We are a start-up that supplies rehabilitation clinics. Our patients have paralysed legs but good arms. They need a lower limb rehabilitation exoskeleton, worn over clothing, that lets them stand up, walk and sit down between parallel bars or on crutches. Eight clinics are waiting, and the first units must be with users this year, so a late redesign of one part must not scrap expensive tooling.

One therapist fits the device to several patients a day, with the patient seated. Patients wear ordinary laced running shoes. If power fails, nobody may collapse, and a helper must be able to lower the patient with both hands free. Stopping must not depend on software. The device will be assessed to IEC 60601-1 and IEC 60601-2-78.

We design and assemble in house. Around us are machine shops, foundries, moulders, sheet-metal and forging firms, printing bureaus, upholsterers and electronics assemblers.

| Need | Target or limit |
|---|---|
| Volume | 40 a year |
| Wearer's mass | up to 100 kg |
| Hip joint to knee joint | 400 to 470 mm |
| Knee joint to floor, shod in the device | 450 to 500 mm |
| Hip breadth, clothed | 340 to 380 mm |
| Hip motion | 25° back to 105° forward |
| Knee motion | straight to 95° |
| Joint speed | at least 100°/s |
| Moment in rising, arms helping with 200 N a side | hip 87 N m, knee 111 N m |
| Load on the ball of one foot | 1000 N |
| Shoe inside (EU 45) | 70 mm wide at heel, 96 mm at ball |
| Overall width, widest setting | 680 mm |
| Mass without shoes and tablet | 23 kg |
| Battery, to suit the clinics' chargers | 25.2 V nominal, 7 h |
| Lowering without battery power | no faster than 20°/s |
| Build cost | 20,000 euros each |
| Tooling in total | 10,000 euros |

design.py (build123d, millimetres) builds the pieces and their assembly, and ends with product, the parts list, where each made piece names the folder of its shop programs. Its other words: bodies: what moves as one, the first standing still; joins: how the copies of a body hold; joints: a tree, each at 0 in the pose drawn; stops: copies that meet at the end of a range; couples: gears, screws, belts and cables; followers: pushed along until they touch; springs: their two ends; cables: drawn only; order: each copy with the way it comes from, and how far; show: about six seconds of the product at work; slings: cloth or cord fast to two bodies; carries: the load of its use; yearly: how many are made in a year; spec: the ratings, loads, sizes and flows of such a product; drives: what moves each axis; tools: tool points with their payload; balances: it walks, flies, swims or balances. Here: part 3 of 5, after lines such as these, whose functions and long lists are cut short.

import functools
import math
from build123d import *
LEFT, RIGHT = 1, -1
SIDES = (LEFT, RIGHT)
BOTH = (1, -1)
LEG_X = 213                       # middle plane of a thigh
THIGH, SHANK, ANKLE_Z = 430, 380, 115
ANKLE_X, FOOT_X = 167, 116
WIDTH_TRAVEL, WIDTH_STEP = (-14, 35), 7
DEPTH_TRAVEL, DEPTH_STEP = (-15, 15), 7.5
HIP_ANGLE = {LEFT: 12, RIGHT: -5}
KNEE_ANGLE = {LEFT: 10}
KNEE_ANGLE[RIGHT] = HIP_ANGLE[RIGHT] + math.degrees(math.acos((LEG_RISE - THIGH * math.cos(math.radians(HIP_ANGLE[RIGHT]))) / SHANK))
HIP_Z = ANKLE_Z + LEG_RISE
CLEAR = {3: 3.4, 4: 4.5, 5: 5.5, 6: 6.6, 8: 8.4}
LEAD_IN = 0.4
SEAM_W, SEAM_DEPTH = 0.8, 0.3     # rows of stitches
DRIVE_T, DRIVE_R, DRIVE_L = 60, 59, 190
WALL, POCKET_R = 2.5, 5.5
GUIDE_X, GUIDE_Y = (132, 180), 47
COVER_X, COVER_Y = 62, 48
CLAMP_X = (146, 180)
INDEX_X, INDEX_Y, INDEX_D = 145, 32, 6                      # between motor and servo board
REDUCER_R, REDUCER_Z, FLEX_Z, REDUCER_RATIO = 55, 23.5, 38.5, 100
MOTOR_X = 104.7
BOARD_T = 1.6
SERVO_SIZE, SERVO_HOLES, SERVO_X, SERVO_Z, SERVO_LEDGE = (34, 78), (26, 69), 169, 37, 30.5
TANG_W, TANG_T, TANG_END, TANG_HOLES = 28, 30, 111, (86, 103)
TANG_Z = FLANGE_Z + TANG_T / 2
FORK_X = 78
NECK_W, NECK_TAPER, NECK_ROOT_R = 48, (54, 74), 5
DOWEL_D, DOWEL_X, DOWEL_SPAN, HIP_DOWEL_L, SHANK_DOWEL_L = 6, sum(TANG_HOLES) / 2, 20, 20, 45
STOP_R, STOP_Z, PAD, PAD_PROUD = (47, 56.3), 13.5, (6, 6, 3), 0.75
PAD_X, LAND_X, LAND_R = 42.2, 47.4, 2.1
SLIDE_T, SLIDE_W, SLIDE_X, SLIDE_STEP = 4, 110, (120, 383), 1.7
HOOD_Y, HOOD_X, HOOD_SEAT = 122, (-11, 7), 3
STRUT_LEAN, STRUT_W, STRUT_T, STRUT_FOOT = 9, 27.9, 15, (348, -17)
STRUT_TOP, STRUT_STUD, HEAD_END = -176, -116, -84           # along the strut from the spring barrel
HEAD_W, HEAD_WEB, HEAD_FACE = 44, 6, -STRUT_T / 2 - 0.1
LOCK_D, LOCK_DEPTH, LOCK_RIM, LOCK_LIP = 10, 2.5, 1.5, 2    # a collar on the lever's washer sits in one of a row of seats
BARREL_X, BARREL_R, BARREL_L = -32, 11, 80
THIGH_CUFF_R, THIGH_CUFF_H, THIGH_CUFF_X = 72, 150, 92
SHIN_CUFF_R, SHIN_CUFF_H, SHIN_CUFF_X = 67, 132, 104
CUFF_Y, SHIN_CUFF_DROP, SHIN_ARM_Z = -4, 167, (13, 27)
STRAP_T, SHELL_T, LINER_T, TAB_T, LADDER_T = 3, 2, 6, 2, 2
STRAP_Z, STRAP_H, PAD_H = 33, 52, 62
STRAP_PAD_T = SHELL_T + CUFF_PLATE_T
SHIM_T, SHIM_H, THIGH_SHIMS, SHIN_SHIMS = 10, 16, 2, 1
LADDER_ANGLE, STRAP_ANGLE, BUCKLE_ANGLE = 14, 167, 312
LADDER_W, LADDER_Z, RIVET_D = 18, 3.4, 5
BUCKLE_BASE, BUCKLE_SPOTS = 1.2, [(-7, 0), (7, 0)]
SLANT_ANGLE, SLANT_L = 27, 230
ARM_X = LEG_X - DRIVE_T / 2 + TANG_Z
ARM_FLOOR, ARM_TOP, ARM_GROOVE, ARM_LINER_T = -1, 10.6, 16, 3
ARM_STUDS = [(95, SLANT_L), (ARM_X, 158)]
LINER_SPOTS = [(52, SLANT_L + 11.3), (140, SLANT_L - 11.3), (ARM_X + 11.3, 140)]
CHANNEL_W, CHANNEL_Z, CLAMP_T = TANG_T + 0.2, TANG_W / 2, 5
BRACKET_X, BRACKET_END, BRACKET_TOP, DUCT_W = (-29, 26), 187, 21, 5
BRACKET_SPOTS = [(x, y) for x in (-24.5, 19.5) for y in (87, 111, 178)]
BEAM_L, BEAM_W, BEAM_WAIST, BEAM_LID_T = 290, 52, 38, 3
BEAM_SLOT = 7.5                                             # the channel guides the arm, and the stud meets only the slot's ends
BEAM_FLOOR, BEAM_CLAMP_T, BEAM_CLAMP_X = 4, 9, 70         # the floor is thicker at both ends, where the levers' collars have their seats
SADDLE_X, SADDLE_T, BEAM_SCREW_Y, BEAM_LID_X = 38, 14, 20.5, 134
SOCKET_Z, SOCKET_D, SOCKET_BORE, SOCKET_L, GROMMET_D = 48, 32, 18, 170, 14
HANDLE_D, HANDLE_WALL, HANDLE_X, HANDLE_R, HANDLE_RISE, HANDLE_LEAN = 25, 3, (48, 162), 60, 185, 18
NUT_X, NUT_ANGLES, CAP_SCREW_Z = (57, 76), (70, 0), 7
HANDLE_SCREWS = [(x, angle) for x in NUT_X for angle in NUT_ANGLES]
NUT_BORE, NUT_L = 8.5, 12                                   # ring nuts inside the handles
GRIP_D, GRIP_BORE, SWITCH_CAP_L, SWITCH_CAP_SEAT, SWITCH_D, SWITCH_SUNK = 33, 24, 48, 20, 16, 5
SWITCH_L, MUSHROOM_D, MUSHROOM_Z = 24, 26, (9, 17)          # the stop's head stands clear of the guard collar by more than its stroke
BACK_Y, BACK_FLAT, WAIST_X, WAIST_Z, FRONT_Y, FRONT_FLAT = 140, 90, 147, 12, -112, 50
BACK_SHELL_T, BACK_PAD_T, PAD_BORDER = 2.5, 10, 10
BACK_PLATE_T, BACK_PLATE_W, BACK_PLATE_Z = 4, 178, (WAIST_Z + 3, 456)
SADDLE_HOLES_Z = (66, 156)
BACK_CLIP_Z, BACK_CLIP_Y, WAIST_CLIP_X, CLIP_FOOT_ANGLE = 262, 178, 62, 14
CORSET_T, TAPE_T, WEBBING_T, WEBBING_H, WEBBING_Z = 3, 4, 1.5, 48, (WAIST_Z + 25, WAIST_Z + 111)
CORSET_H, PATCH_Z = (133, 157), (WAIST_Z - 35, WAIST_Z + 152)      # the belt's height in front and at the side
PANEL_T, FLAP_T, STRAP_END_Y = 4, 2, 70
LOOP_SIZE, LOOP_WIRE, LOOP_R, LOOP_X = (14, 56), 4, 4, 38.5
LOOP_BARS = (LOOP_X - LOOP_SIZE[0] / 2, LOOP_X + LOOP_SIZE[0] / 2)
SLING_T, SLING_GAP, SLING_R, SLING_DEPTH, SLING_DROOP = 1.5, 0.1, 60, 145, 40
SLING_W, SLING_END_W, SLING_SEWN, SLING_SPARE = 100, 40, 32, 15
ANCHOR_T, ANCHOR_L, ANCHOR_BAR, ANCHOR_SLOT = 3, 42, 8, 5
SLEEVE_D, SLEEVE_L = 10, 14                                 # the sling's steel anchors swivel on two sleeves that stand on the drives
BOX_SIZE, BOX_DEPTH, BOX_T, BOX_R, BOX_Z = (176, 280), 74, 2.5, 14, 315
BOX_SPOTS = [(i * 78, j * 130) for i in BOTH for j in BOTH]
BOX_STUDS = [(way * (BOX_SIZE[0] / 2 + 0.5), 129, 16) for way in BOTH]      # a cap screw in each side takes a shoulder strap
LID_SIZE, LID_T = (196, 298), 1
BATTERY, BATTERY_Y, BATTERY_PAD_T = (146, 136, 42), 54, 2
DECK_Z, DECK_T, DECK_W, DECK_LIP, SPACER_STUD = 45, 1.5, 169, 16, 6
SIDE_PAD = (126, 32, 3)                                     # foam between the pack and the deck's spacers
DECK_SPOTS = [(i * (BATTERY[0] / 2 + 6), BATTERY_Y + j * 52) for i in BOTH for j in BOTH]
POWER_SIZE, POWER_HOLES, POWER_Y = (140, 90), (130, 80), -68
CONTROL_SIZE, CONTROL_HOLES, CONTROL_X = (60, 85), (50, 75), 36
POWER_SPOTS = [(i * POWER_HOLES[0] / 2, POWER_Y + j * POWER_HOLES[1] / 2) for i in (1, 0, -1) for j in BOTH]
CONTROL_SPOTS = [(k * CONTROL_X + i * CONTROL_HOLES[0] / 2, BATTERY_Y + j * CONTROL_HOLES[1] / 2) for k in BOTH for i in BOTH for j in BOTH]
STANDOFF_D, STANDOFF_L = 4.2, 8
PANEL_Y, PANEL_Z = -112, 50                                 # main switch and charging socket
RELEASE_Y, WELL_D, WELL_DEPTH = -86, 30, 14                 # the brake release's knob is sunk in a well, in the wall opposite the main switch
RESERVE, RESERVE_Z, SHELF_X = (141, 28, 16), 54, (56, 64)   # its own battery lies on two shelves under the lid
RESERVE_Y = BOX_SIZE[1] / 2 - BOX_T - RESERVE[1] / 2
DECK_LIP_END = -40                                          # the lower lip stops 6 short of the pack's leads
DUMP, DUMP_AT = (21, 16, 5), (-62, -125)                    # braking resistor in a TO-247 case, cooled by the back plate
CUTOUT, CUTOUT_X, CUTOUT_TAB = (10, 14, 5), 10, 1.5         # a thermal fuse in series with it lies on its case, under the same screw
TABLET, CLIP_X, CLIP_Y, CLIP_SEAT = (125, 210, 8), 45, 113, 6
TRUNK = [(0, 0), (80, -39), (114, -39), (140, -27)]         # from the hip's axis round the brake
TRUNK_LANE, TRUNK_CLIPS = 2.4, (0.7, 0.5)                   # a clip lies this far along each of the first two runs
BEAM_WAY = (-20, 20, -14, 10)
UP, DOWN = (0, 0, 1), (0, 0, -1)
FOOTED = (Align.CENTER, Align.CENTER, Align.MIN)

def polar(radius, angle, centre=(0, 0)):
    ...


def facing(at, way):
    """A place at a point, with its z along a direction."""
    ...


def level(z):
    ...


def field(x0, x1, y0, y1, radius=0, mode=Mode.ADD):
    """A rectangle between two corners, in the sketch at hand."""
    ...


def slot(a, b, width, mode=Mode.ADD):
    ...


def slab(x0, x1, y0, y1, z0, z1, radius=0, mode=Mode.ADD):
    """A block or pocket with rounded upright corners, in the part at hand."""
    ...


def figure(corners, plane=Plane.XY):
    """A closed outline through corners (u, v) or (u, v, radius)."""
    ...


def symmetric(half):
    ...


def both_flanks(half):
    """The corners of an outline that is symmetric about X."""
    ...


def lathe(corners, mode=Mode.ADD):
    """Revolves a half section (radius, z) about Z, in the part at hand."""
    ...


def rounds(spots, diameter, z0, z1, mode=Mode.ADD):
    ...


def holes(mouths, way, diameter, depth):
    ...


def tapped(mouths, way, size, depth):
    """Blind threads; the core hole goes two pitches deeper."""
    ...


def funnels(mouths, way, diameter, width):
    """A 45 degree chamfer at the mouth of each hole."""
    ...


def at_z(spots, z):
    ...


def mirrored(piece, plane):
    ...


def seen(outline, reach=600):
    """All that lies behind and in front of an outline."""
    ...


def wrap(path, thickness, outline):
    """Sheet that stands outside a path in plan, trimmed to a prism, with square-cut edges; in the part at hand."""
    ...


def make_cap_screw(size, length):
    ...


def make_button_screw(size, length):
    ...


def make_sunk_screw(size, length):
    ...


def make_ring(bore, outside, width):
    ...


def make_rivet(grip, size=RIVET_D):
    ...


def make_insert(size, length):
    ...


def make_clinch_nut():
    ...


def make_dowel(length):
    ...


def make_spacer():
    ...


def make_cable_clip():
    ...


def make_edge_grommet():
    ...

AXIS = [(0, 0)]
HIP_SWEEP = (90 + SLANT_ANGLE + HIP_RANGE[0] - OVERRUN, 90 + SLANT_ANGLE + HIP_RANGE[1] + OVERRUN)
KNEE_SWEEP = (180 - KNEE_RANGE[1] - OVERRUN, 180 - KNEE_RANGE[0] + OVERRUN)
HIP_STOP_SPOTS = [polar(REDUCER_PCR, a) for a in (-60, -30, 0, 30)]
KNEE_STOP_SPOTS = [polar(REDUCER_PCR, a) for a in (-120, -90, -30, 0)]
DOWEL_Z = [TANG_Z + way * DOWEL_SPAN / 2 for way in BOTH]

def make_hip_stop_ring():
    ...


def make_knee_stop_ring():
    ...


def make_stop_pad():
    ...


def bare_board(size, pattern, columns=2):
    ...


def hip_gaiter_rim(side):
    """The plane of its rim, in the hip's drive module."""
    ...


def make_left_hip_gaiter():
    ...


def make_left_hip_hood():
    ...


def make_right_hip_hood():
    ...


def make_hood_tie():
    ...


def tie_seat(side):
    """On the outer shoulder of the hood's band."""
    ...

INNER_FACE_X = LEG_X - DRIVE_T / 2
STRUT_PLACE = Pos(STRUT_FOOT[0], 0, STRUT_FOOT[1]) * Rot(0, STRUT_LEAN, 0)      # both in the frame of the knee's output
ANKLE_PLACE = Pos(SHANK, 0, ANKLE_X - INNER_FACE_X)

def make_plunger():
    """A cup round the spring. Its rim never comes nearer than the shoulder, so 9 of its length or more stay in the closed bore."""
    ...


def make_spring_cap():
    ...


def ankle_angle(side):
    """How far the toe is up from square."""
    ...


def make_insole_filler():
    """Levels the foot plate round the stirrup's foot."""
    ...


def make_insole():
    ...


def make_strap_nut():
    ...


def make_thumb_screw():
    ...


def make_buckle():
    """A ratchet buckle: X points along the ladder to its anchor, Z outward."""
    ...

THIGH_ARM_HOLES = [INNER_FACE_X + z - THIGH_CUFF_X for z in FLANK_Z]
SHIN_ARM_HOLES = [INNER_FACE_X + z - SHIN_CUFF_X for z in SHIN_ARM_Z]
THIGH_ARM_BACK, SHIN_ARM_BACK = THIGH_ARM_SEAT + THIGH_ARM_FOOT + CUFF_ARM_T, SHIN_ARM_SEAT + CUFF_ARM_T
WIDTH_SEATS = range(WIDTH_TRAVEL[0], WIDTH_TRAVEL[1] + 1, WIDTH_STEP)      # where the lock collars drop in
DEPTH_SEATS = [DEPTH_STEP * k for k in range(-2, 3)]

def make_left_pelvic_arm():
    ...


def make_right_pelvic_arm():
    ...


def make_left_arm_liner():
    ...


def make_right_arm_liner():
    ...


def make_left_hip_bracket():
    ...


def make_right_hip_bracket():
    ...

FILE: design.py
@functools.cache
def make_left_bracket_lid():
    with BuildPart() as lid:
        with BuildSketch():
            field(*BRACKET_X, FORK_X, BRACKET_END, 3)
            slot(*[(0, ARM_STUDS[1][1] + travel) for travel in DEPTH_TRAVEL], 6.3, Mode.SUBTRACT)
            with Locations(*BRACKET_SPOTS):
                Circle(CLEAR[4] / 2, mode=Mode.SUBTRACT)
        extrude(amount=CLAMP_T / 2, both=True)
        rounds([(0, ARM_STUDS[1][1] + travel) for travel in DEPTH_SEATS], LOCK_D, -CLAMP_T / 2, LOCK_DEPTH - CLAMP_T / 2, Mode.SUBTRACT)
    return lid.part


def make_right_bracket_lid():
    return mirrored(make_left_bracket_lid(), Plane.YZ)


SADDLE_SPOTS = [(i * SADDLE_X, j * BEAM_SCREW_Y) for i in BOTH for j in BOTH]
BEAM_LID_SPOTS = [(i * x, j * BEAM_SCREW_Y) for i in BOTH for x in (BEAM_LID_X, BEAM_LID_X - 48) for j in BOTH]


def beam_plan(z):
    with BuildSketch(level(z)) as plan:
        Rectangle(BEAM_L, BEAM_WAIST)
        with Locations(*SADDLE_SPOTS, *BEAM_LID_SPOTS):
            Circle(BEAM_W / 2 - BEAM_SCREW_Y)
        roots = plan.vertices().filter_by(lambda corner: abs(corner.X) < BEAM_L / 2 - 0.1 and math.isclose(abs(corner.Y), BEAM_WAIST / 2))
        fillet(roots, POCKET_R)
    return plan.sketch


def make_crossbeam():
    with BuildPart() as beam:
        extrude(beam_plan(-CHANNEL_Z - BEAM_CLAMP_T), 2 * CHANNEL_Z + BEAM_CLAMP_T, UP)
        slab(-BEAM_CLAMP_X, BEAM_CLAMP_X, -BEAM_W, BEAM_W, -CHANNEL_Z - BEAM_CLAMP_T, -CHANNEL_Z - BEAM_FLOOR, mode=Mode.SUBTRACT)
        slab(-BEAM_L, BEAM_L, -CHANNEL_W / 2, CHANNEL_W / 2, -CHANNEL_Z, CHANNEL_Z, mode=Mode.SUBTRACT)
        with BuildSketch(level(-CHANNEL_Z)):
            for side in SIDES:
                slot(*[(side * (ARM_STUDS[0][0] + travel + way * (BEAM_SLOT - 6.2) / 2), 0) for travel, way in zip(WIDTH_TRAVEL, BOTH)], BEAM_SLOT)
        extrude(amount=-BEAM_CLAMP_T, mode=Mode.SUBTRACT)
        rounds([(side * (ARM_STUDS[0][0] + travel), 0) for side in SIDES for travel in WIDTH_SEATS], LOCK_D, -CHANNEL_Z - BEAM_CLAMP_T, LOCK_DEPTH - CHANNEL_Z - BEAM_CLAMP_T, Mode.SUBTRACT)
        rounds(SADDLE_SPOTS, CLEAR[6], -CHANNEL_Z - BEAM_FLOOR, CHANNEL_Z, Mode.SUBTRACT)
        tapped(at_z(BEAM_LID_SPOTS, CHANNEL_Z), DOWN, 5, 11)
    return beam.part


def make_beam_lid():
    with BuildPart() as lid:
        extrude(beam_plan(0), BEAM_LID_T, UP)
        slab(*BEAM_WAY, 0, BEAM_LID_T, 5, Mode.SUBTRACT)
        holes(at_z(SADDLE_SPOTS, 0), UP, CLEAR[6], BEAM_LID_T)
        holes(at_z(BEAM_LID_SPOTS, 0), UP, CLEAR[5], BEAM_LID_T)
    return lid.part


def on_beam(along, above):
    """A point of the slanted crossbeam's section, as (y, z) from the hip axis."""
    return polar(above, 90 + SLANT_ANGLE, polar(SLANT_L + along, SLANT_ANGLE))


SOCKET_AT = on_beam(0, SOCKET_Z)
SADDLE_TOP = SOCKET_AT[1] + SOCKET_D / 2 + 6


def make_saddle():
    front, seat = BACK_Y + BACK_PLATE_T, CHANNEL_Z + BEAM_LID_T
    with BuildPart() as saddle:
        extrude(figure([(front, SADDLE_HOLES_Z[0] - 10, 2), (front + 18, SADDLE_HOLES_Z[0] - 10, 6), (*on_beam(-BEAM_W / 2 - 2, seat), 7), (*on_beam(BEAM_W / 2 + 2, seat), 2),
                        (SOCKET_AT[0] + 20, SADDLE_TOP, 20), (front, SADDLE_TOP, 2)], Plane.YZ), SADDLE_T / 2, both=True)
        holes([(-SADDLE_T / 2, *SOCKET_AT)], (1, 0, 0), SOCKET_D + 0.2, SADDLE_T)
        for way in BOTH:
            funnels([(way * SADDLE_T / 2, *SOCKET_AT)], (-way, 0, 0), SOCKET_D + 0.2, LEAD_IN)
        tapped([(0, front, z) for z in SADDLE_HOLES_Z], (0, 1, 0), 6, 15)
        tapped([(0, *on_beam(way * BEAM_SCREW_Y, seat)) for way in BOTH], (0, *polar(1, 90 + SLANT_ANGLE)), 6, 12)
        holes([(0, SOCKET_AT[0], SADDLE_TOP)], DOWN, CLEAR[6], 10)
        with BuildSketch(Plane.YZ):      # windows
            field(front + 7, front + 21, SADDLE_HOLES_Z[1] - 34, SADDLE_HOLES_Z[1] - 10, 6.5)
            slot((front + 12, SADDLE_HOLES_Z[0] + 22), (front + 13, SADDLE_HOLES_Z[0] + 36), 13)
        extrude(amount=SADDLE_T, both=True, mode=Mode.SUBTRACT)
    return saddle.part


def tube_holes(spots, size):
    """Holes through one wall of a tube along X; their angles count from the rear upward."""
    for x, angle in spots:
        holes([(x, 0, 0)], (0, *polar(1, angle)), size, SOCKET_D)


def make_handle_socket():
    with BuildPart() as socket:
        with BuildSketch(Plane.YZ):
            Circle(SOCKET_D / 2)
            Circle(HANDLE_D / 2 + 0.1, mode=Mode.SUBTRACT)
        extrude(amount=SOCKET_L / 2, both=True)
        chamfer(socket.edges().filter_by(GeomType.CIRCLE), LEAD_IN)
        with BuildSketch(Plane.YZ):      # the handles stop on this shoulder
            Circle(HANDLE_D / 2 + 1)
            Circle(SOCKET_BORE / 2, mode=Mode.SUBTRACT)
        extrude(amount=HANDLE_X[0] - 0.5, both=True)
        tube_holes([(side * x, angle - HANDLE_LEAN) for side in SIDES for x, angle in HANDLE_SCREWS], CLEAR[5])
        tube_holes([(side * SADDLE_X, 90) for side in SIDES], 6)
        tube_holes([(0, 90)], GROMMET_D)
    return socket.part


def make_grommet():
    neck, top = GROMMET_D / 2 + 0.2, SOCKET_D / 2
    with BuildPart() as grommet:
        lathe([(5, SOCKET_BORE / 2), (neck, SOCKET_BORE / 2), (neck, top), (neck + 2, top), (neck + 2, top + 2, 1), (5, top + 2, 1)])
    return grommet.part


def handle_path(start, rise):
    with BuildLine() as path:
        FilletPolyline((start, 0, 0), (HANDLE_X[1], 0, 0), (HANDLE_X[1], 0, rise), radius=HANDLE_R)
    return path.wire()


def make_left_handle():
    with BuildPart() as handle:
        with BuildSketch(Plane.YZ.offset(HANDLE_X[0])):
            Circle(HANDLE_D / 2)
            Circle(HANDLE_D / 2 - HANDLE_WALL, mode=Mode.SUBTRACT)
        sweep(path=handle_path(HANDLE_X[0], HANDLE_RISE))
        tube_holes(HANDLE_SCREWS, 5.2)
        holes([(HANDLE_X[1], 0, HANDLE_RISE - SWITCH_CAP_SEAT + CAP_SCREW_Z)], (1, 0, 0), 5.2, HANDLE_D)
    return handle.part


def make_right_handle():
    return mirrored(make_left_handle(), Plane.YZ)


def make_tube_nut():
    """A thick ring that gives the screws their thread inside a handle; the switch's cable runs through it."""
    radius, half = HANDLE_D / 2 - HANDLE_WALL - 0.15, NUT_L / 2
    with BuildPart() as nut:
        lathe([(NUT_BORE / 2, -half), (radius, -half), (radius, half - LEAD_IN), (radius - LEAD_IN, half), (NUT_BORE / 2, half)])
        for angle in (0, NUT_ANGLES[0] - NUT_ANGLES[1]):
            holes([(0, 0, 0)], (*polar(1, angle), 0), 5, HANDLE_D)
    return nut.part


def make_grip():
    start = SOCKET_L / 2 + 12
    with BuildPart() as grip:
        with BuildSketch(Plane.YZ.offset(start)):
            Circle(GRIP_D / 2)
            Circle(GRIP_BORE / 2, mode=Mode.SUBTRACT)
        sweep(path=handle_path(start, HANDLE_RISE - SWITCH_CAP_SEAT))
    return grip.part


def make_switch_cap():
    outer, bore, top = SOCKET_D / 2, HANDLE_D / 2 + 0.1, SWITCH_CAP_L
    with BuildPart() as cap:
        lathe([(bore + LEAD_IN, 0), (outer - LEAD_IN, 0), (outer, LEAD_IN), (outer, 24), (13.5, 27), (13.5, top - 0.6), (12.9, top), (11, top), (11, top - SWITCH_SUNK), (SWITCH_D / 2, top - SWITCH_SUNK),
               (SWITCH_D / 2, SWITCH_CAP_SEAT + 0.5), (bore, SWITCH_CAP_SEAT + 0.5), (bore, LEAD_IN)])
        slab(-6, 6, -outer, outer, top - 4, top, mode=Mode.SUBTRACT)      # thumb notches in the guard collar
        holes([(0, 0, CAP_SCREW_Z)], (1, 0, 0), CLEAR[5], SOCKET_D)
    return cap.part


SWITCH_BODY = [(0, -SWITCH_L), (6, -SWITCH_L), (6, -14), (SWITCH_D / 2, -14), (SWITCH_D / 2, 0), (9.5, 0), (9.5, 1.5), (7.5, 2)]


def make_push_switch():
    with BuildPart() as switch:
        lathe(SWITCH_BODY + [(7.5, 4.5, 1.5), (0, 4.5)])
    return switch.part


def make_stop_button():
    low, high = MUSHROOM_Z
    with BuildPart() as switch:
        lathe(SWITCH_BODY + [(7.5, low), (MUSHROOM_D / 2, low), (MUSHROOM_D / 2, high, 5), (0, high)])
    return switch.part


def make_turn_switch():
    with BuildPart() as switch:
        lathe(SWITCH_BODY + [(7.5, 4), (0, 4)])
        slab(-9, 9, -2, 2, 4, 12, 1.5)
    return switch.part


def make_nut(size, across, height):
    with BuildPart() as nut:
        with BuildSketch():
            RegularPolygon(across / 2, 6, major_radius=False)
            Circle(size / 2, mode=Mode.SUBTRACT)
        extrude(amount=height)
    return nut.part


def make_charging_socket():
    with BuildPart() as jack:
        lathe([(0, -13), (3.25, -13), (3.25, -8), (4, -8), (4, 0), (5, 0), (5, 2), (2.8, 2), (2.8, -9), (1, -9), (1, 1), (0, 1)])
    return jack.part


# ---------------------------------------------------------------- back unit

SHELL_SPOTS = [(way * 24, WEBBING_Z[0] - BOX_Z + 16) for way in BOTH]
WAIST_SPOTS = [(way * WAIST_CLIP_X + step, WEBBING_Z[0] - BOX_Z) for way in BOTH for step, _ in BUCKLE_SPOTS]
BACK_SADDLE_SPOTS = [(way * SADDLE_X, z - BOX_Z) for way in BOTH for z in SADDLE_HOLES_Z]
CLIP_SPOTS = [(i * CLIP_X, j * CLIP_Y) for j in BOTH for i in BOTH]

def make_back_plate():
    with BuildPart() as plate:
        with BuildSketch(level(-BACK_PLATE_T)):
            field(-BACK_PLATE_W / 2, BACK_PLATE_W / 2, *[z - BOX_Z for z in BACK_PLATE_Z], BOX_R)
            for way in BOTH:      # windows
                for x0, x1, y0, y1 in ((6, 66, -4, 48), (6, 68, 58, 132), (8, 56, -94, -12), (52, 78, -231, -166)):
                    field(way * x0, way * x1, y0, y1, 8, Mode.SUBTRACT)
            field(-24, 24, -235, -146, 8, Mode.SUBTRACT)
        extrude(amount=BACK_PLATE_T)
        for spots, diameter in ((BOX_SPOTS, CLEAR[4]), (BACK_SADDLE_SPOTS, CLEAR[6]), (DECK_SPOTS + SHELL_SPOTS, 4), (POWER_SPOTS, STANDOFF_D), (WAIST_SPOTS + [DUMP_AT], 3)):
            holes(at_z(spots, 0), DOWN, diameter, BACK_PLATE_T)
    return plate.part


def make_rear_box():
    half, clip_y, clip_z = BOX_SIZE[0] / 2, BACK_CLIP_Z - BOX_Z, BACK_CLIP_Y - BACK_Y - BACK_PLATE_T
    with BuildPart() as box:
        with BuildSketch():
            RectangleRounded(*BOX_SIZE, BOX_R)
            with BuildSketch(mode=Mode.SUBTRACT):
                Rectangle(*[size - 2 * BOX_T for size in BOX_SIZE])
                for x, y in BOX_SPOTS:
                    field(x - math.copysign(5.5, x), 2 * x, y - math.copysign(5.5, y), 2 * y, 5, Mode.SUBTRACT)
        extrude(amount=BOX_DEPTH)
        for way, stud in zip(BOTH, BOX_STUDS):
            with Locations(facing(stud, (-way, 0, 0))):
                Cylinder(4.5, 3, align=FOOTED)
            holes([stud], (-way, 0, 0), 5, 9)
        holes(at_z(BOX_SPOTS, 0), UP, 5, 9)
        holes(at_z(BOX_SPOTS, BOX_DEPTH), DOWN, 5, 9)
        slab(-22, 22, -BOX_SIZE[1], 0, 0, 18, mode=Mode.SUBTRACT)      # way for the leg harnesses
        holes([(0, -BOX_SIZE[1] / 2, SOCKET_AT[0] - BACK_Y - BACK_PLATE_T)], (0, 1, 0), 14, BOX_T)
        holes([(half, PANEL_Y, PANEL_Z)], (-1, 0, 0), SWITCH_D + 0.3, BOX_T)
        with Locations(facing((-half, RELEASE_Y, PANEL_Z), (1, 0, 0))):
            Cylinder(WELL_D / 2 + 1.6, WELL_DEPTH + BOX_T, align=FOOTED)
        for diameter, depth in ((WELL_D, WELL_DEPTH), (SWITCH_D + 0.3, WELL_DEPTH + BOX_T)):
            holes([(-half, RELEASE_Y, PANEL_Z)], (1, 0, 0), diameter, depth)
        for way in BOTH:
            slab(*[way * x for x in SHELF_X], RESERVE_Y - RESERVE[1] / 2 - 2.3, BOX_SIZE[1] / 2 - 1, RESERVE_Z - 3, BOX_DEPTH - 1)
        slab(-SHELF_X[1], SHELF_X[1], RESERVE_Y - RESERVE[1] / 2 - 0.3, RESERVE_Y + RESERVE[1] / 2, RESERVE_Z, BOX_DEPTH, mode=Mode.SUBTRACT)
        holes([(-half, PANEL_Y, PANEL_Z)], (1, 0, 0), 8.3, BOX_T)
        for way in BOTH:
            slab(way * (half - 8), way * (half - 1), clip_y - 6, clip_y + 6, clip_z - 12, clip_z + 12)
            holes([(way * half, clip_y, clip_z + step) for step, _ in BUCKLE_SPOTS], (-way, 0, 0), 4, 8)
            for k in range(6):      # vents beside the computer
                slab(way * (half - 4), way * (half + 1), 26 + 10 * k, 29 + 10 * k, 50, 68, mode=Mode.SUBTRACT)
    return box.part


def make_box_lid():
    with BuildPart() as lid:
        with BuildSketch():
            RectangleRounded(*LID_SIZE, 20)
        extrude(amount=LID_T)
        holes(at_z(BOX_SPOTS, 0), UP, CLEAR[4], LID_T)
        holes(at_z(CLIP_SPOTS, 0), UP, STANDOFF_D, LID_T)
    return lid.part


def make_tablet_holder():
    half, end, thick = TABLET[0] / 2, TABLET[1] / 2, TABLET[2]
    with BuildPart() as clip:
        slab(-half - 4, half + 4, end - 12, CLIP_Y + 6, 0, thick + 2.5, 6)
        fillet(clip.edges().group_by(Axis.Z)[-1], 1.5)
        slab(-half - 0.2, half + 0.2, 0, end + 0.2, 0, thick + 0.1, 8, Mode.SUBTRACT)
        slab(6 - half, half - 6, 0, end - 6, 0, 20, 5, Mode.SUBTRACT)
        holes(at_z(CLIP_SPOTS[:2], 0), UP, CLEAR[3], 20)
        holes(at_z(CLIP_SPOTS[:2], CLIP_SEAT), UP, 6.5, 20)
    return clip.part


def make_tablet():
    with BuildPart() as tablet:
        slab(-TABLET[0] / 2, TABLET[0] / 2, -TABLET[1] / 2, TABLET[1] / 2, 0, TABLET[2], 9)
        fillet(tablet.edges().group_by(Axis.Z)[0], 3)
        slab(-54, 54, -87, 87, TABLET[2] - 0.2, TABLET[2], mode=Mode.SUBTRACT)
    return tablet.part


def make_battery():
    with BuildPart() as battery:
        Box(*BATTERY, align=FOOTED)
        fillet(battery.edges(), 4)
    return battery.part


def make_reserve_battery():
    with BuildPart() as battery:
        Box(*RESERVE, align=FOOTED)
        fillet(battery.edges().filter_by(Axis.Y), 6)
    return battery.part


def make_battery_pad():
    with BuildPart() as pad:
        with BuildSketch():
            RectangleRounded(BATTERY[0] - 8, BATTERY[1] - 10, 6)
        extrude(amount=BATTERY_PAD_T)
    return pad.part


def make_battery_side_pad():
    with BuildPart() as pad:
        with BuildSketch():
            RectangleRounded(*SIDE_PAD[:2], 4)
        extrude(amount=SIDE_PAD[2])
    return pad.part


def make_dump_resistor():
    with BuildPart() as resistor:
        slab(-5, DUMP[0] - 5, -DUMP[1] / 2, DUMP[1] / 2, 0, DUMP[2])
        rounds(AXIS, CLEAR[3], 0, DUMP[2], Mode.SUBTRACT)
    return resistor.part


def make_thermal_fuse():
    with BuildPart() as fuse:
        slab(-4, CUTOUT_X, -4, 4, 0, CUTOUT_TAB, 2)
        with Locations((CUTOUT_X, 0)):
            Box(*CUTOUT, align=FOOTED)
        rounds(AXIS, CLEAR[3], 0, CUTOUT_TAB, Mode.SUBTRACT)
    return fuse.part


DECK_HALF = BATTERY[1] / 2 + 0.3


def make_deck():
    with BuildPart() as deck:
        with BuildSketch(Plane.YZ):
            for grow, mode in ((DECK_T, Mode.ADD), (0, Mode.SUBTRACT)):
                low, high = BATTERY_Y - DECK_HALF - grow, BATTERY_Y + DECK_HALF + grow
                add(figure([(low, -DECK_LIP), (high, -DECK_LIP), (high, grow, 2 + grow), (low, grow, 2 + grow)]), mode=mode)
        extrude(amount=DECK_W / 2, both=True)
        slab(-DECK_W, DECK_LIP_END, -DECK_HALF, BATTERY_Y - DECK_HALF + 5, -DECK_LIP, DECK_T, 2, Mode.SUBTRACT)
        holes(at_z(DECK_SPOTS, 0), UP, CLEAR[4], DECK_T)
        holes(at_z(CONTROL_SPOTS, 0), UP, STANDOFF_D, DECK_T)
        for way in BOTH:
            slab(way * CONTROL_X - 19, way * CONTROL_X + 19, BATTERY_Y - 34, BATTERY_Y + 34, 0, DECK_T, 8, Mode.SUBTRACT)
    return deck.part


def make_power_board():
    return bare_board(POWER_SIZE, POWER_HOLES, 3)


def make_controller_board():
    return bare_board(CONTROL_SIZE, CONTROL_HOLES)


def make_computer():
    with BuildPart() as computer:
        add(bare_board(CONTROL_SIZE, CONTROL_HOLES))
        for box, high in (((-8, 8, -8, 8), 8), ((-19, -3, 22, 42), 13), ((2, 17, 25, 42), 15), ((22, 27, -28, 22), 8), ((-24, -12, -28, -16), 2)):
            slab(*box, BOARD_T, BOARD_T + high)
    return computer.part


# ---------------------------------------------------------------- back shell, corset and sling

def waist_path(grow):
    """The trunk's outline in plan, that far outside the back shell's outer face."""
    x, back, front = WAIST_X + grow, BACK_Y + grow, FRONT_Y - grow
    return figure([(x, front, x - FRONT_FLAT), (x, back, x - BACK_FLAT), (-x, back, x - BACK_FLAT), (-x, front, x - FRONT_FLAT)]).edges()


def back_outline(border):
    """Two low wings that reach round the waist, seen from the side."""
    with BuildPart() as outline:
        extrude(figure([(BACK_Y + 5, WAIST_Z - border), (70, WAIST_Z - border, 40), (4 - border, WAIST_Z + 32 - border, 25 + border), (4 - border, WAIST_Z + CORSET_H[1] + border, 30 + border),
                        (95, 270 + border, 60), (BACK_Y + 5, 300 + border)], Plane.YZ), 200, both=True)
    return outline.part


def shoulder_outline(grow, border):
    half = [(BACK_FLAT - 1, 280), (BACK_FLAT - 1, 315, 60), (76 + border, 385, 80 - border), (116 + 1.3 * border, 498 + 1.2 * border, 30 + border), (0, 468 + border, 200 - border)]
    return figure(symmetric(half), Plane.XZ.offset(-BACK_Y - grow))


def back_sheet(grow, thickness, border):
    wrap([e for e in waist_path(grow) if e.center().Y > 0], thickness, back_outline(border))
    extrude(shoulder_outline(grow, border), thickness, (0, 1, 0))


def clip_foot(side):
    """Where a ladder of the back unit is riveted to its wing: X along the wing, Z outward."""
    centre = (side * BACK_FLAT, BACK_Y - WAIST_X + BACK_FLAT)
    angle = 90 - side * CLIP_FOOT_ANGLE
    return Plane((*polar(WAIST_X - BACK_FLAT, angle, centre), BACK_CLIP_Z), (*polar(1, angle - side * 90), 0), (*polar(1, angle), 0))


def make_back_shell():
    with BuildPart() as shell:
        back_sheet(-BACK_SHELL_T, BACK_SHELL_T, 0)
        with BuildSketch(Plane.XZ.offset(-BACK_Y)):
            for way in BOTH:      # slots for shoulder straps
                slot((way * 62, 464), (way * 88, 464), 5)
        extrude(amount=BACK_SHELL_T, mode=Mode.SUBTRACT)
        for spots, diameter in ((BOX_SPOTS + SHELL_SPOTS + DECK_SPOTS, CLEAR[4]), (BACK_SADDLE_SPOTS, 13)):
            holes([(x, BACK_Y, BOX_Z + y) for x, y in spots], (0, -1, 0), diameter, BACK_SHELL_T)
        for foot in map(clip_foot, SIDES):
            holes([foot.origin + foot.z_dir], -foot.z_dir, RIVET_D + 0.3, BACK_SHELL_T + 2)
    return shell.part


def make_back_ladder():
    foot, x = clip_foot(LEFT), BOX_SIZE[0] / 2 + LADDER_Z
    heel, toe, top = foot.from_local_coords((-9, 0, 0)), foot.from_local_coords((8, 0, 0)), foot.z_dir * LADDER_T
    with BuildPart() as ladder:
        extrude(figure([(x, BACK_CLIP_Y + 10), (x, heel.Y + 1, 4), (toe.X, toe.Y), (toe.X + top.X, toe.Y + top.Y), (x + LADDER_T, heel.Y + LADDER_T + 0.5, 2), (x + LADDER_T, BACK_CLIP_Y + 10)]),
                LADDER_W / 2, both=True)
        holes([(foot.origin.X - top.X, foot.origin.Y - top.Y, 0)], foot.z_dir, RIVET_D + 0.2, 3 * LADDER_T)
    return ladder.part


def make_waist_ladder():
    strap = CORSET_T + WEBBING_T - BACK_PLATE_T
    run = [(-20, LADDER_Z), (20, LADDER_Z), (28, strap), (40, strap)]
    with BuildPart() as ladder:
        extrude(figure(run + [(x, z + LADDER_T) for x, z in run[::-1]], Plane.XZ), LADDER_W / 2, both=True)
    return ladder.part


def make_back_pad():
    with BuildPart() as pad:
        back_sheet(-BACK_SHELL_T - BACK_PAD_T, BACK_PAD_T, PAD_BORDER)
        with BuildPart(mode=Mode.SUBTRACT):      # the seam of the binding round the shoulders
            for inset, mode in ((PAD_BORDER / 2, Mode.ADD), (PAD_BORDER / 2 + SEAM_W, Mode.SUBTRACT)):
                extrude(offset(shoulder_outline(-BACK_SHELL_T, PAD_BORDER), -inset, mode=Mode.PRIVATE), SEAM_DEPTH, (0, -1, 0), mode=mode)
            split(bisect_by=level(300))
    return pad.part


def flank(outline, front_x):
    """A side view's prism over the left half of the waist, from the back plate's edge round to front_x."""
    with BuildPart() as prism:
        extrude(figure(outline, Plane.YZ.offset(front_x)), 200)
        slab(0, BACK_FLAT + 1, 0, 200, -200, 300, mode=Mode.SUBTRACT)
    return prism.part


def make_left_corset_belt():
    with BuildPart() as belt:
        front, side = (WAIST_Z + height for height in CORSET_H)
        wrap(waist_path(0), CORSET_T, flank([(-130, WAIST_Z), (160, WAIST_Z), (160, side), (0, side, 200), (-130, front)], 1))
    return belt.part


def make_right_corset_belt():
    return mirrored(make_left_corset_belt(), Plane.YZ)


def bight(centre, bar, thickness, width, start, angle=180):
    """Webbing turned round an upright bar, anticlockwise from a direction; in the part at hand."""
    with BuildSketch(Plane((*centre, 0), (*polar(1, start), 0), (*polar(1, start - 90), 0))) as section:
        field(bar / 2, bar / 2 + thickness, -width / 2, width / 2)
    revolve(section.sketch, Axis((*centre, 0), UP), angle)


def strap_run(front_x):
    half = WEBBING_H / 2
    return flank([(-130, -half), (STRAP_END_Y, -half, 12), (STRAP_END_Y, half, 12), (-130, half)], front_x)


def make_hook_tape():
    with BuildPart() as tape:
        wrap(waist_path(CORSET_T + WEBBING_T), TAPE_T, strap_run(LOOP_BARS[1] + LOOP_WIRE / 2 + 1))
    return tape.part


def make_corset_strap():
    """One length: sewn along the belt from the back, through its wire loop, and back over the hook tape."""
    half = WEBBING_H / 2
    with BuildPart() as strap:
        wrap(waist_path(CORSET_T), WEBBING_T, flank([(-130, -half), (160, -half), (160, half), (-130, half)], LOOP_BARS[1]))
        bight((LOOP_BARS[1], FRONT_Y - CORSET_T - WEBBING_T - TAPE_T / 2), TAPE_T, WEBBING_T, WEBBING_H, 90)
        wrap(waist_path(CORSET_T + WEBBING_T + TAPE_T), WEBBING_T, strap_run(LOOP_BARS[1]))
    return strap.part


def make_hip_flap():
    with BuildPart() as flap:
        wrap(waist_path(CORSET_T + TAPE_T + 2 * WEBBING_T), FLAP_T, flank([(-56, -14, 14), (-5, -46, 30), (74, -46, 30), (74, 46, 30), (-5, 46, 30), (-56, 14, 14)], 100))
    return flap.part


def make_front_panel():
    with BuildPart() as panel:
        outline = figure(symmetric([(62, PATCH_Z[0] - 4, 45), (100, WAIST_Z + 31, 60), (109, PATCH_Z[1] + 21, 20), (22, PATCH_Z[1] + 2, 40)]), Plane.XZ)
        wrap([e for e in waist_path(-PANEL_T) if e.center().Y < -20], PANEL_T, seen(outline))
    return panel.part


def make_front_patch():
    with BuildPart() as patch:
        half = LOOP_BARS[0] - LOOP_WIRE / 2
        slab(-half, half, *PATCH_Z, 0, TAPE_T, 5)
        with Locations(*[(way * (half - 4), sum(PATCH_Z) / 2, TAPE_T) for way in BOTH]):      # a stitched seam along each edge
            Box(SEAM_W, PATCH_Z[1] - PATCH_Z[0] - 10, 2 * SEAM_DEPTH, mode=Mode.SUBTRACT)
    return patch.part


def make_loop_tab():
    """Both ends turn through their wire loops and meet behind the front patch; rows of stitches go through all three layers."""
    face = LOOP_WIRE / 2 + WEBBING_T
    with BuildPart() as tab:
        with BuildSketch(Plane.XZ):
            SlotCenterToCenter(2 * LOOP_BARS[0], 2 * face)
            SlotCenterToCenter(2 * LOOP_BARS[0], LOOP_WIRE, mode=Mode.SUBTRACT)
            field(-1, 1, -2 * face, 0, mode=Mode.SUBTRACT)
        extrude(amount=WEBBING_H / 2, both=True)
        with BuildSketch(level(face)):
            with GridLocations(14, 0, 4, 1):
                Rectangle(SEAM_W, WEBBING_H - 6)
        extrude(amount=-SEAM_DEPTH, mode=Mode.SUBTRACT)
    return tab.part


def make_wire_loop():
    x, y = LOOP_SIZE[0] / 2, LOOP_SIZE[1] / 2
    with BuildPart() as loop:
        with BuildLine():
            FilletPolyline((-x, 0), (-x, -y), (x, -y), (x, 0), radius=LOOP_R)
        with BuildSketch(Plane((-x, 0, 0), z_dir=(0, -1, 0))):
            Circle(LOOP_WIRE / 2)
        sweep()
        mirror(about=Plane.XZ)
    return loop.part


# The sling's X runs through both pivots, and its Y from them to the seat
SLING_EYES = [Vector(side * (INNER_FACE_X - SLEEVE_L + ANCHOR_T / 2 + 0.6), *polar(math.hypot(COVER_X, COVER_Y), -math.degrees(math.atan2(COVER_X, COVER_Y)) - HIP_ANGLE[side])) for side in SIDES]
SLING_X = (SLING_EYES[0] - SLING_EYES[1]).length / 2
SLING_TURN = ANCHOR_L - ANCHOR_BAR      # where each end turns round its anchor's bar
SLING_TAIL = SLING_GAP - ANCHOR_T / 2      # below the bar, each end closes on the run that it came from


def make_sling_anchor():
    half, neck = SLING_END_W / 2 + 1, SLING_TURN - ANCHOR_SLOT
    with BuildPart() as anchor:
        with BuildSketch():
            add(figure(symmetric([(7, -11, 8), (half + 5, neck - 4, 10), (half + 5, ANCHOR_L, 5)])))
            Circle(SLEEVE_D / 2 + 0.3, mode=Mode.SUBTRACT)
            field(-half, half, neck, SLING_TURN, 1, Mode.SUBTRACT)
        extrude(amount=ANCHOR_T / 2, both=True)
    return anchor.part


def sling_path(grow, end_x=None):
    """The sling's run, that far outside its anchors' middle planes; or only its left part, up to end_x."""
    x, y = SLING_X + grow, SLING_DEPTH + grow
    with BuildLine() as path:
        FilletPolyline((x, SLING_TURN), (x, y), *([(end_x, y)] if end_x else [(-x, y), (-x, SLING_TURN)]), radius=SLING_R + grow)
    return path.edges()


def make_seat_sling():
    """Its right end is box-stitched round its anchor; the left is doubled back through a slide, with 120 to let out as the pelvis widens."""
    half, curve = SLING_END_W / 2, SLING_DEPTH - SLING_R
    outer, step = SLING_X + (ANCHOR_T + SLING_T) / 2, ANCHOR_T - SLING_GAP
    closed = ANCHOR_L + 2 * step * math.sin(math.radians(60))
    edge = [(0, half), (curve + 5, half, 10), (SLING_DEPTH - 14, SLING_W / 2, 15), (SLING_DEPTH + 10, SLING_W / 2)]
    with BuildPart() as sling:      # webbing from end to end under a bound seat panel, drawn as one layer
        wrap(sling_path(-ANCHOR_T / 2 - SLING_T), SLING_T, seen(figure(both_flanks(edge), Plane.YZ)))
        for side in SIDES:
            bight((side * SLING_X, SLING_TURN), ANCHOR_T, SLING_T, SLING_END_W, 180)
            slab(side * (outer - SLING_T / 2), side * (outer + SLING_T / 2), SLING_TURN, ANCHOR_L, -half, half)
            bight((side * (outer - step), ANCHOR_L), 2 * step - SLING_T, SLING_T, SLING_END_W, 60 - side * 60, 60)
            bight((side * outer, closed), 2 * step - SLING_T, SLING_T, SLING_END_W, 240 - side * 60, 60)
        slab(-SLING_X - SLING_TAIL, -SLING_X - SLING_TAIL - SLING_T, closed, closed + SLING_SEWN, -half, half)
        wrap(sling_path(SLING_TAIL, SLING_X - SLING_R - SLING_SPARE), SLING_T, seen(figure([(closed, -half), (200, -half), (200, half), (closed, half)], Plane.YZ)))
    return sling.part


def make_sling_slide():
    half, outside = SLING_END_W / 2 + 0.5, SLING_GAP / 2 + SLING_T - 0.2
    with BuildPart() as slide:      # the webbing's weave through its three bars is drawn straight
        with BuildSketch(Plane.XZ):
            RectangleRounded(2 * outside + 4, 2 * half + 6, 1.5)
            field(-outside, outside, -half, half, mode=Mode.SUBTRACT)
        extrude(amount=3, both=True)
    return slide.part


# ---------------------------------------------------------------- where things stand

OVER = Rot(180, 0, 0)
PELVIS = Pos(0, 0, HIP_Z)
SLANT = PELVIS * Rot(SLANT_ANGLE, 0, 0)
BEAM = SLANT * Pos(0, SLANT_L, 0)
SOCKET = PELVIS * Pos(0, *SOCKET_AT)
HANDLES = SOCKET * Rot(-HANDLE_LEAN, 0, 0)
BOX = PELVIS * Plane((0, BACK_Y + BACK_PLATE_T, BOX_Z), (-1, 0, 0), (0, 1, 0)).location
DECK = BOX * Pos(0, 0, DECK_Z)
LID = BOX * Pos(0, 0, BOX_DEPTH + LID_T)
FRONT = PELVIS * Plane.XZ.offset(CORSET_T + WEBBING_T - FRONT_Y).location
POWER = BOX * Pos(0, POWER_Y, STANDOFF_L - BACK_PLATE_T)
CONTROLLER, COMPUTER = (DECK * Pos(way * CONTROL_X, BATTERY_Y, STANDOFF_L) for way in BOTH)
MAIN_SWITCH, CHARGER = (BOX * facing((way * BOX_SIZE[0] / 2, PANEL_Y, PANEL_Z), (way, 0, 0)) for way in BOTH)
RELEASE = BOX * facing((WELL_DEPTH - BOX_SIZE[0] / 2, RELEASE_Y, PANEL_Z), (-1, 0, 0))
SIDE_STUDS = [facing(stud, (way, 0, 0)) for way, stud in zip(BOTH, BOX_STUDS)]
SERVO = Pos(SERVO_X, 0, SERVO_Z) * OVER
SLING = PELVIS * Plane((SLING_EYES[0] + SLING_EYES[1]) / 2, SLING_EYES[0] - SLING_EYES[1], (SLING_EYES[0] - SLING_EYES[1]).cross(Vector(0, *polar(1, -SLING_DROOP)))).location
DRIVES = [(side, joint) for side in SIDES for joint in ("hip", "knee")]


def thigh(side):
    return PELVIS * Pos(side * LEG_X, 0, 0) * Rot(-HIP_ANGLE[side], 0, 0)


def shank(side):
    return thigh(side) * Pos(0, 0, -THIGH) * Rot(KNEE_ANGLE[side], 0, 0)


def module(side, joint):
    drop, toward = (0, DOWN) if joint == "hip" else (THIGH, UP)
    return thigh(side) * Plane((-side * DRIVE_T / 2, 0, -drop), toward, (side, 0, 0)).location


def output(side, joint):
    return module(side, joint) * Rot(0, 0, side * (90 + SLANT_ANGLE + HIP_ANGLE[side] if joint == "hip" else 180 + KNEE_ANGLE[side]))


def hand(side, joint):
    """1 where a stop ring lies as drawn, -1 where it is turned over."""
    return side if joint == "hip" else -side


def stop_ring_place(side, joint):
    return module(side, joint) * Pos(0, 0, (STOP_Z + REDUCER_Z) / 2) * Rot(90 - 90 * hand(side, joint), 0, 0)


def stop_pads(side, joint):
    way = hand(side, joint)
    return [module(side, joint) * Rot(0, 0, way * angle) * Pos(PAD_X, -way * end * (NECK_W / 2 + PAD[2]), STOP_Z + PAD[1] / 2) * Rot(-90 * way * end, 0, 0)
            for angle, end in zip(HIP_SWEEP if joint == "hip" else KNEE_SWEEP, BOTH)]


def stop_screws(side, joint):
    return [module(side, joint) * Pos(x, hand(side, joint) * y, STOP_Z) * OVER for x, y in (HIP_STOP_SPOTS if joint == "hip" else KNEE_STOP_SPOTS)]


def ankle(side):
    return output(side, "knee") * ANKLE_PLACE


def barrel(side, way, distance):
    return ankle(side) * facing((BARREL_X, side * way * distance, 0), (0, side * way, 0))


def stirrup(side):
    return ankle(side) * Rot(0, 0, -side * ankle_angle(side))


def foot(side):
    return Pos(side * FOOT_X, ankle(side).position.Y, 0)


def turned_for(side):
    """The right side takes the left side's piece, upside down."""
    return Rot(0, 90 - 90 * side, 0)


def spread(frames, places, piece):
    return [frame * place * piece for frame in frames for place in places]


def above(spots, z):
    return [Pos(x, y, z) for x, y in spots]


def below(spots, z):
    return [Pos(x, y, z) * OVER for x, y in spots]


def radial(radius, angles, way=1):
    return [Rot(0, 0, angle) * Plane((radius, 0, 0), (0, 1, 0), (way, 0, 0)).location for angle in angles]


def on_tube(spots, radius):
    return [facing((x, *polar(radius, angle)), (0, *polar(1, angle))) for x, angle in spots]


HERE = [Location()]
MODULES = [module(*drive) for drive in DRIVES]
OUTPUTS = [output(*drive) for drive in DRIVES]
MOTORS = [place * Pos(MOTOR_X, 0, 0) for place in MODULES]
SHAFTS = [place for pair in zip(MODULES, MOTORS) for place in pair]
HIPS, KNEES = MODULES[0::2], MODULES[1::2]
BRACKETS = [SLANT * Pos(side * ARM_X, 0, 0) for side in SIDES]
STRUTS = [output(side, "knee") * STRUT_PLACE for side in SIDES]
ANKLES = [ankle(side) for side in SIDES]
STIRRUPS = [stirrup(side) for side in SIDES]
THIGH_CUFFS = [thigh(side) * Pos(side * (THIGH_CUFF_X - LEG_X), CUFF_Y, GUIDE_X[0] - THIGH) * turned_for(side) for side in SIDES]
SHIN_CUFFS = [shank(side) * Pos(side * (SHIN_CUFF_X - LEG_X), CUFF_Y, -SHIN_CUFF_DROP) * turned_for(side) for side in SIDES]
THIGH_STRAPS, SHIN_STRAPS = ([cuff * Pos(0, 0, way * STRAP_Z) for cuff in cuffs for way in BOTH] for cuffs in (THIGH_CUFFS, SHIN_CUFFS))
CUFFS = [(cuff, radius - STRAP_T - STRAP_PAD_T) for cuffs, radius in ((THIGH_CUFFS, THIGH_CUFF_R), (SHIN_CUFFS, SHIN_CUFF_R)) for cuff in cuffs]
SHIMS = [cuff * Plane((sum(spots) / 2, back + k * SHIM_T, 0), (1, 0, 0), (0, 1, 0)).location for cuffs, spots, back, count in (
    (THIGH_CUFFS, THIGH_ARM_HOLES, THIGH_ARM_BACK, THIGH_SHIMS), (SHIN_CUFFS, SHIN_ARM_HOLES, SHIN_ARM_BACK, SHIN_SHIMS)) for cuff in cuffs for k in range(count)]
STRAPS = [(strap, radius) for straps, radius in ((THIGH_STRAPS, THIGH_CUFF_R), (SHIN_STRAPS, SHIN_CUFF_R)) for strap in straps]
BUCKLES = [strap * radial(radius + TAB_T, [BUCKLE_ANGLE])[0] for strap, radius in STRAPS]
BACK_CLIPS = [PELVIS * Plane((side * BOX_SIZE[0] / 2, BACK_CLIP_Y, BACK_CLIP_Z), (0, -1, 0), (side, 0, 0)).location for side in SIDES]
WAIST_CLIPS = [PELVIS * Plane((side * WAIST_CLIP_X, BACK_Y + BACK_PLATE_T, WEBBING_Z[0]), (side, 0, 0), (0, 1, 0)).location for side in SIDES]
CAPS = [HANDLES * Pos(side * HANDLE_X[1], 0, HANDLE_RISE - SWITCH_CAP_SEAT) * Rot(0, 0, 90 - 90 * side) for side in SIDES]
TUBE_NUTS = [place for side, cap in zip(SIDES, CAPS) for place in (
    *[HANDLES * Plane((side * x, 0, 0), (0, *polar(1, NUT_ANGLES[side == LEFT])), (side, 0, 0)).location for x in NUT_X[::-1]], cap * Pos(0, 0, CAP_SCREW_Z) * OVER)]
WEBBINGS = [PELVIS * Pos(0, 0, z) * turned_for(side) for side in SIDES for z in WEBBING_Z]
# Cam levers in the order width, depth, shank for each side; then two on each thigh
LONG_LEVERS = [place for side, strut in zip(SIDES, STRUTS) for place in (
    SLANT * Pos(side * ARM_STUDS[0][0], ARM_STUDS[0][1], -CHANNEL_Z - BEAM_CLAMP_T - LOCK_RIM) * OVER * Rot(0, 0, 90 + 90 * side),
    SLANT * Pos(side * ARM_STUDS[1][0], ARM_STUDS[1][1], -CHANNEL_Z - CLAMP_T - LOCK_RIM) * OVER * Rot(0, 0, 90),
    strut * Pos(STRUT_STUD, 0, STRUT_T / 2 + HEAD_WEB + LOCK_RIM))]
SHORT_LEVERS = [module(side, "knee") * Pos(x, 0, DRIVE_T + SLIDE_T) * Rot(0, 0, -side * 105) for side in SIDES for x in CLAMP_X]
INDEX_PINS = [module(side, "knee") * Pos(INDEX_X, side * INDEX_Y, DRIVE_T + SLIDE_T) for side in SIDES]
HARNESS_CLIPS = [Plane(Vector(a) + (Vector(b) - Vector(a)) * share, Vector(b) - Vector(a), UP).location for a, b, share in zip(TRUNK, TRUNK[1:], TRUNK_CLIPS)]
PLAY = 0.2      # a flat head stands this far off the hollow face that its rim bears on

if __name__ == "__main__":
    buckle, switch, cable_clip, insole, ladder = make_buckle(), make_push_switch(), make_cable_clip(), make_insole(), make_back_ladder()
    hip_ring, knee_ring, stop_pad, plunger, spring_cap = make_hip_stop_ring(), make_knee_stop_ring(), make_stop_pad(), make_plunger(), make_spring_cap()
    filler, strap_nut, thumb_screw, tie = make_insole_filler(), make_strap_nut(), make_thumb_screw(), make_hood_tie()
    assembly = Compound(children=[
        BEAM * make_crossbeam(),  # Crossbeam-1
        BEAM * Pos(0, 0, CHANNEL_Z) * make_beam_lid(),  # Beam lid-1
        BEAM * Pos(0, 0, CHANNEL_Z) * make_edge_grommet(),  # Edge grommet-1
        *spread([BEAM], above(BEAM_LID_SPOTS, CHANNEL_Z + BEAM_LID_T), make_button_screw(5, 12)),  # Beam lid screw
        *spread([PELVIS], [Pos(side * SADDLE_X, 0, 0) for side in SIDES], make_saddle()),  # Saddle
        *spread([BEAM], below(SADDLE_SPOTS, -CHANNEL_Z - BEAM_FLOOR), make_cap_screw(6, 45)),  # Saddle screw
        SOCKET * make_handle_socket(),  # Handle socket-1
        SOCKET * make_grommet(),  # Grommet-1
        *spread([PELVIS], above([(side * SADDLE_X, SOCKET_AT[0]) for side in SIDES], SADDLE_TOP), make_button_screw(6, 14)),  # Socket screw
        HANDLES * make_left_handle(),  # Left handle-1
        HANDLES * make_right_handle(),  # Right handle-1
        *spread(TUBE_NUTS, HERE, make_tube_nut()),  # Tube nut
        *spread(TUBE_NUTS, above(AXIS, -NUT_L / 2), make_ring(5, NUT_BORE + 0.5, NUT_L)),  # Cable bush
        *spread([HANDLES], on_tube([(side * x, angle) for side in SIDES for x, angle in HANDLE_SCREWS], SOCKET_D / 2), make_cap_screw(5, 12)),  # Handle screw
        *spread([HANDLES], [Rot(0, 0, 90 - 90 * side) for side in SIDES], make_grip()),  # Grip
        *spread(CAPS, HERE, make_switch_cap()),  # Switch cap
        *spread(CAPS, [facing((SOCKET_D / 2, 0, CAP_SCREW_Z), (1, 0, 0))], make_button_screw(5, 12)),  # Switch cap screw
        CAPS[0] * Pos(0, 0, SWITCH_CAP_L - SWITCH_SUNK) * make_stop_button(),  # Stop button-1
        CAPS[1] * Pos(0, 0, SWITCH_CAP_L - SWITCH_SUNK) * switch,  # Step button-1
        BOX * make_back_plate(),  # Back plate-1
        *spread([BOX], below(BACK_SADDLE_SPOTS, -BACK_PLATE_T), make_button_screw(6, 16)),  # Back plate screw
        *spread([BOX], above(POWER_SPOTS, -BACK_PLATE_T) + above(CONTROL_SPOTS, DECK_Z), make_ring(3, STANDOFF_D, STANDOFF_L)),  # Standoff
        POWER * make_power_board(),  # Power board-1
        CONTROLLER * make_controller_board(),  # Controller board-1
        COMPUTER * make_computer(),  # Computer-1
        *spread([BOX], above(POWER_SPOTS, STANDOFF_L - BACK_PLATE_T + BOARD_T) + above(CONTROL_SPOTS, DECK_Z + STANDOFF_L + BOARD_T), make_button_screw(3, 6)),  # Board screw
        BOX * Pos(0, BATTERY_Y, (DECK_Z - BATTERY[2]) / 2) * make_battery(),  # Battery-1
        *spread([BOX], [Pos(0, BATTERY_Y, z) for z in (0, DECK_Z - BATTERY_PAD_T)], make_battery_pad()),  # Battery pad
        *spread([BOX], [Plane((way * BATTERY[0] / 2, BATTERY_Y, DECK_Z / 2), (0, 1, 0), (way, 0, 0)).location for way in BOTH], make_battery_side_pad()),  # Battery side pad
        BOX * Pos(*DUMP_AT) * make_dump_resistor(),  # Braking resistor-1
        BOX * Pos(*DUMP_AT, DUMP[2]) * make_thermal_fuse(),  # Thermal fuse-1
        BOX * Pos(*DUMP_AT, DUMP[2] + CUTOUT_TAB) * make_button_screw(3, 10),  # Resistor screw-1
        *spread([BOX], above(DECK_SPOTS, 0), make_spacer()),  # Deck spacer
        DECK * make_deck(),  # Deck-1
        *spread([DECK], above(DECK_SPOTS, DECK_T), make_button_screw(4, 8)),  # Deck screw
        BOX * make_rear_box(),  # Rear box-1
        BOX * Pos(0, RESERVE_Y, RESERVE_Z) * make_reserve_battery(),  # Reserve battery-1
        *spread([BOX], below(BOX_SPOTS, 0) + above(BOX_SPOTS, BOX_DEPTH) + SIDE_STUDS, make_insert(4, 6)),  # Box insert
        *spread([BOX], SIDE_STUDS, make_cap_screw(4, 8)),  # Box side screw
        *spread(BACK_CLIPS, above(BUCKLE_SPOTS, 0), make_insert(3, 4)),  # Buckle insert
        *spread([BOX], below(BOX_SPOTS, -BACK_PLATE_T - BACK_SHELL_T), make_button_screw(4, 12)),  # Box screw
        MAIN_SWITCH * switch,  # Main switch-1
        RELEASE * make_turn_switch(),  # Release button-1
        *spread([MAIN_SWITCH, RELEASE], above(AXIS, -BOX_T - 3), make_nut(SWITCH_D, 19, 3)),  # Switch nut

        CHARGER * make_charging_socket(),  # Charging socket-1
        CHARGER * Pos(0, 0, -BOX_T - 4) * make_nut(8, 13, 4),  # Socket nut-1
        BOX * Pos(0, 0, BOX_DEPTH) * make_box_lid(),  # Box lid-1
        *spread([BOX], below(CLIP_SPOTS, BOX_DEPTH), make_clinch_nut()),  # Clinch nut
        *spread([LID], above(BOX_SPOTS, 0), make_button_screw(4, 8)),  # Box lid screw
        LID * make_tablet(),  # Tablet-1
        *spread([LID], [Rot(0, 0, 0), Rot(0, 0, 180)], make_tablet_holder()),  # Tablet holder
        *spread([LID], above(CLIP_SPOTS, CLIP_SEAT), make_button_screw(3, 10)),  # Holder screw
        PELVIS * make_back_shell(),  # Back shell-1
        *spread([BOX], below(SHELL_SPOTS, -BACK_PLATE_T - BACK_SHELL_T), make_ring(4.3, 9, 0.8)),  # Shell washer
        *spread([BOX], below(SHELL_SPOTS, -BACK_PLATE_T - BACK_SHELL_T - 0.8), make_button_screw(4, 8)),  # Shell screw
        PELVIS * make_back_pad(),  # Back pad-1
        *spread(BACK_CLIPS + WAIST_CLIPS, HERE, buckle),  # Back buckle
        *spread(BACK_CLIPS + WAIST_CLIPS, above(BUCKLE_SPOTS, BUCKLE_BASE), make_button_screw(3, 5)),  # Buckle screw
        *[PELVIS * Pos(0, 0, BACK_CLIP_Z) * turned_for(side) * ladder for side in SIDES],  # Back ladder
        *[PELVIS * clip_foot(side).location * Pos(0, 0, LADDER_T - PLAY) * make_rivet(LADDER_T + BACK_SHELL_T) for side in SIDES],  # Wing rivet
        *spread(WAIST_CLIPS, HERE, make_waist_ladder()),  # Waist ladder
        PELVIS * make_left_corset_belt(),  # Left corset belt-1
        PELVIS * make_right_corset_belt(),  # Right corset belt-1
        *spread(WEBBINGS, HERE, make_hook_tape()),  # Hook tape
        *spread(WEBBINGS, HERE, make_corset_strap()),  # Corset strap
        *spread(WEBBINGS[0::2], HERE, make_hip_flap()),  # Hip flap
        PELVIS * make_front_panel(),  # Front panel-1
        FRONT * make_front_patch(),  # Front patch-1
        *spread([FRONT], [Pos(0, z, LOOP_WIRE / 2) for z in WEBBING_Z], make_loop_tab()),  # Loop tab
        *spread([FRONT], [Pos(side * LOOP_X, z, LOOP_WIRE / 2) for side in SIDES for z in WEBBING_Z], make_wire_loop()),  # Wire loop
        SLANT * make_left_pelvic_arm(),  # Left pelvic arm-1
        SLANT * make_right_pelvic_arm(),  # Right pelvic arm-1
        SLANT * Pos(0, 0, ARM_TOP) * make_left_arm_liner(),  # Left arm liner-1
        SLANT * Pos(0, 0, ARM_TOP) * make_right_arm_liner(),  # Right arm liner-1
        *spread([SLANT], above([(side * x, y) for side in SIDES for x, y in LINER_SPOTS], ARM_TOP + ARM_LINER_T), make_sunk_screw(3, 8)),  # Liner screw
        BRACKETS[0] * make_left_hip_bracket(),  # Left hip bracket-1
        BRACKETS[1] * make_right_hip_bracket(),  # Right hip bracket-1
        BRACKETS[0] * Pos(0, 0, -CHANNEL_Z - CLAMP_T / 2) * make_left_bracket_lid(),  # Left bracket lid-1
        BRACKETS[1] * Pos(0, 0, -CHANNEL_Z - CLAMP_T / 2) * make_right_bracket_lid(),  # Right bracket lid-1
        *[place * Pos(side * x, y, -CHANNEL_Z - CLAMP_T) * OVER * make_button_screw(4, 16) for side, place in zip(SIDES, BRACKETS) for x, y in BRACKET_SPOTS],  # Bracket lid screw
        *spread(BRACKETS, above([(0, y) for y in TANG_HOLES], BRACKET_TOP), make_button_screw(8, 25)),  # Hip screw
        *spread(BRACKETS, above([(z - TANG_Z, DOWEL_X) for z in DOWEL_Z], BRACKET_TOP - HIP_DOWEL_L / 2), make_dowel(HIP_DOWEL_L)),  # Hip dowel
        BRACKETS[0] * make_left_hip_hood(),  # Left hip hood-1
        BRACKETS[1] * make_right_hip_hood(),  # Right hip hood-1
        *[place * Pos(side * x, HOOD_Y, BRACKET_TOP + HOOD_SEAT) * make_button_screw(4, 10) for side, place in zip(SIDES, BRACKETS) for x in HOOD_X],  # Hood screw
        *[place * tie_seat(side) * tie for side, place in zip(SIDES, BRACKETS)],  # Hood tie
        HIPS[0] * hip_gaiter_rim(LEFT) * make_left_hip_gaiter(),  # Left hip gaiter-1
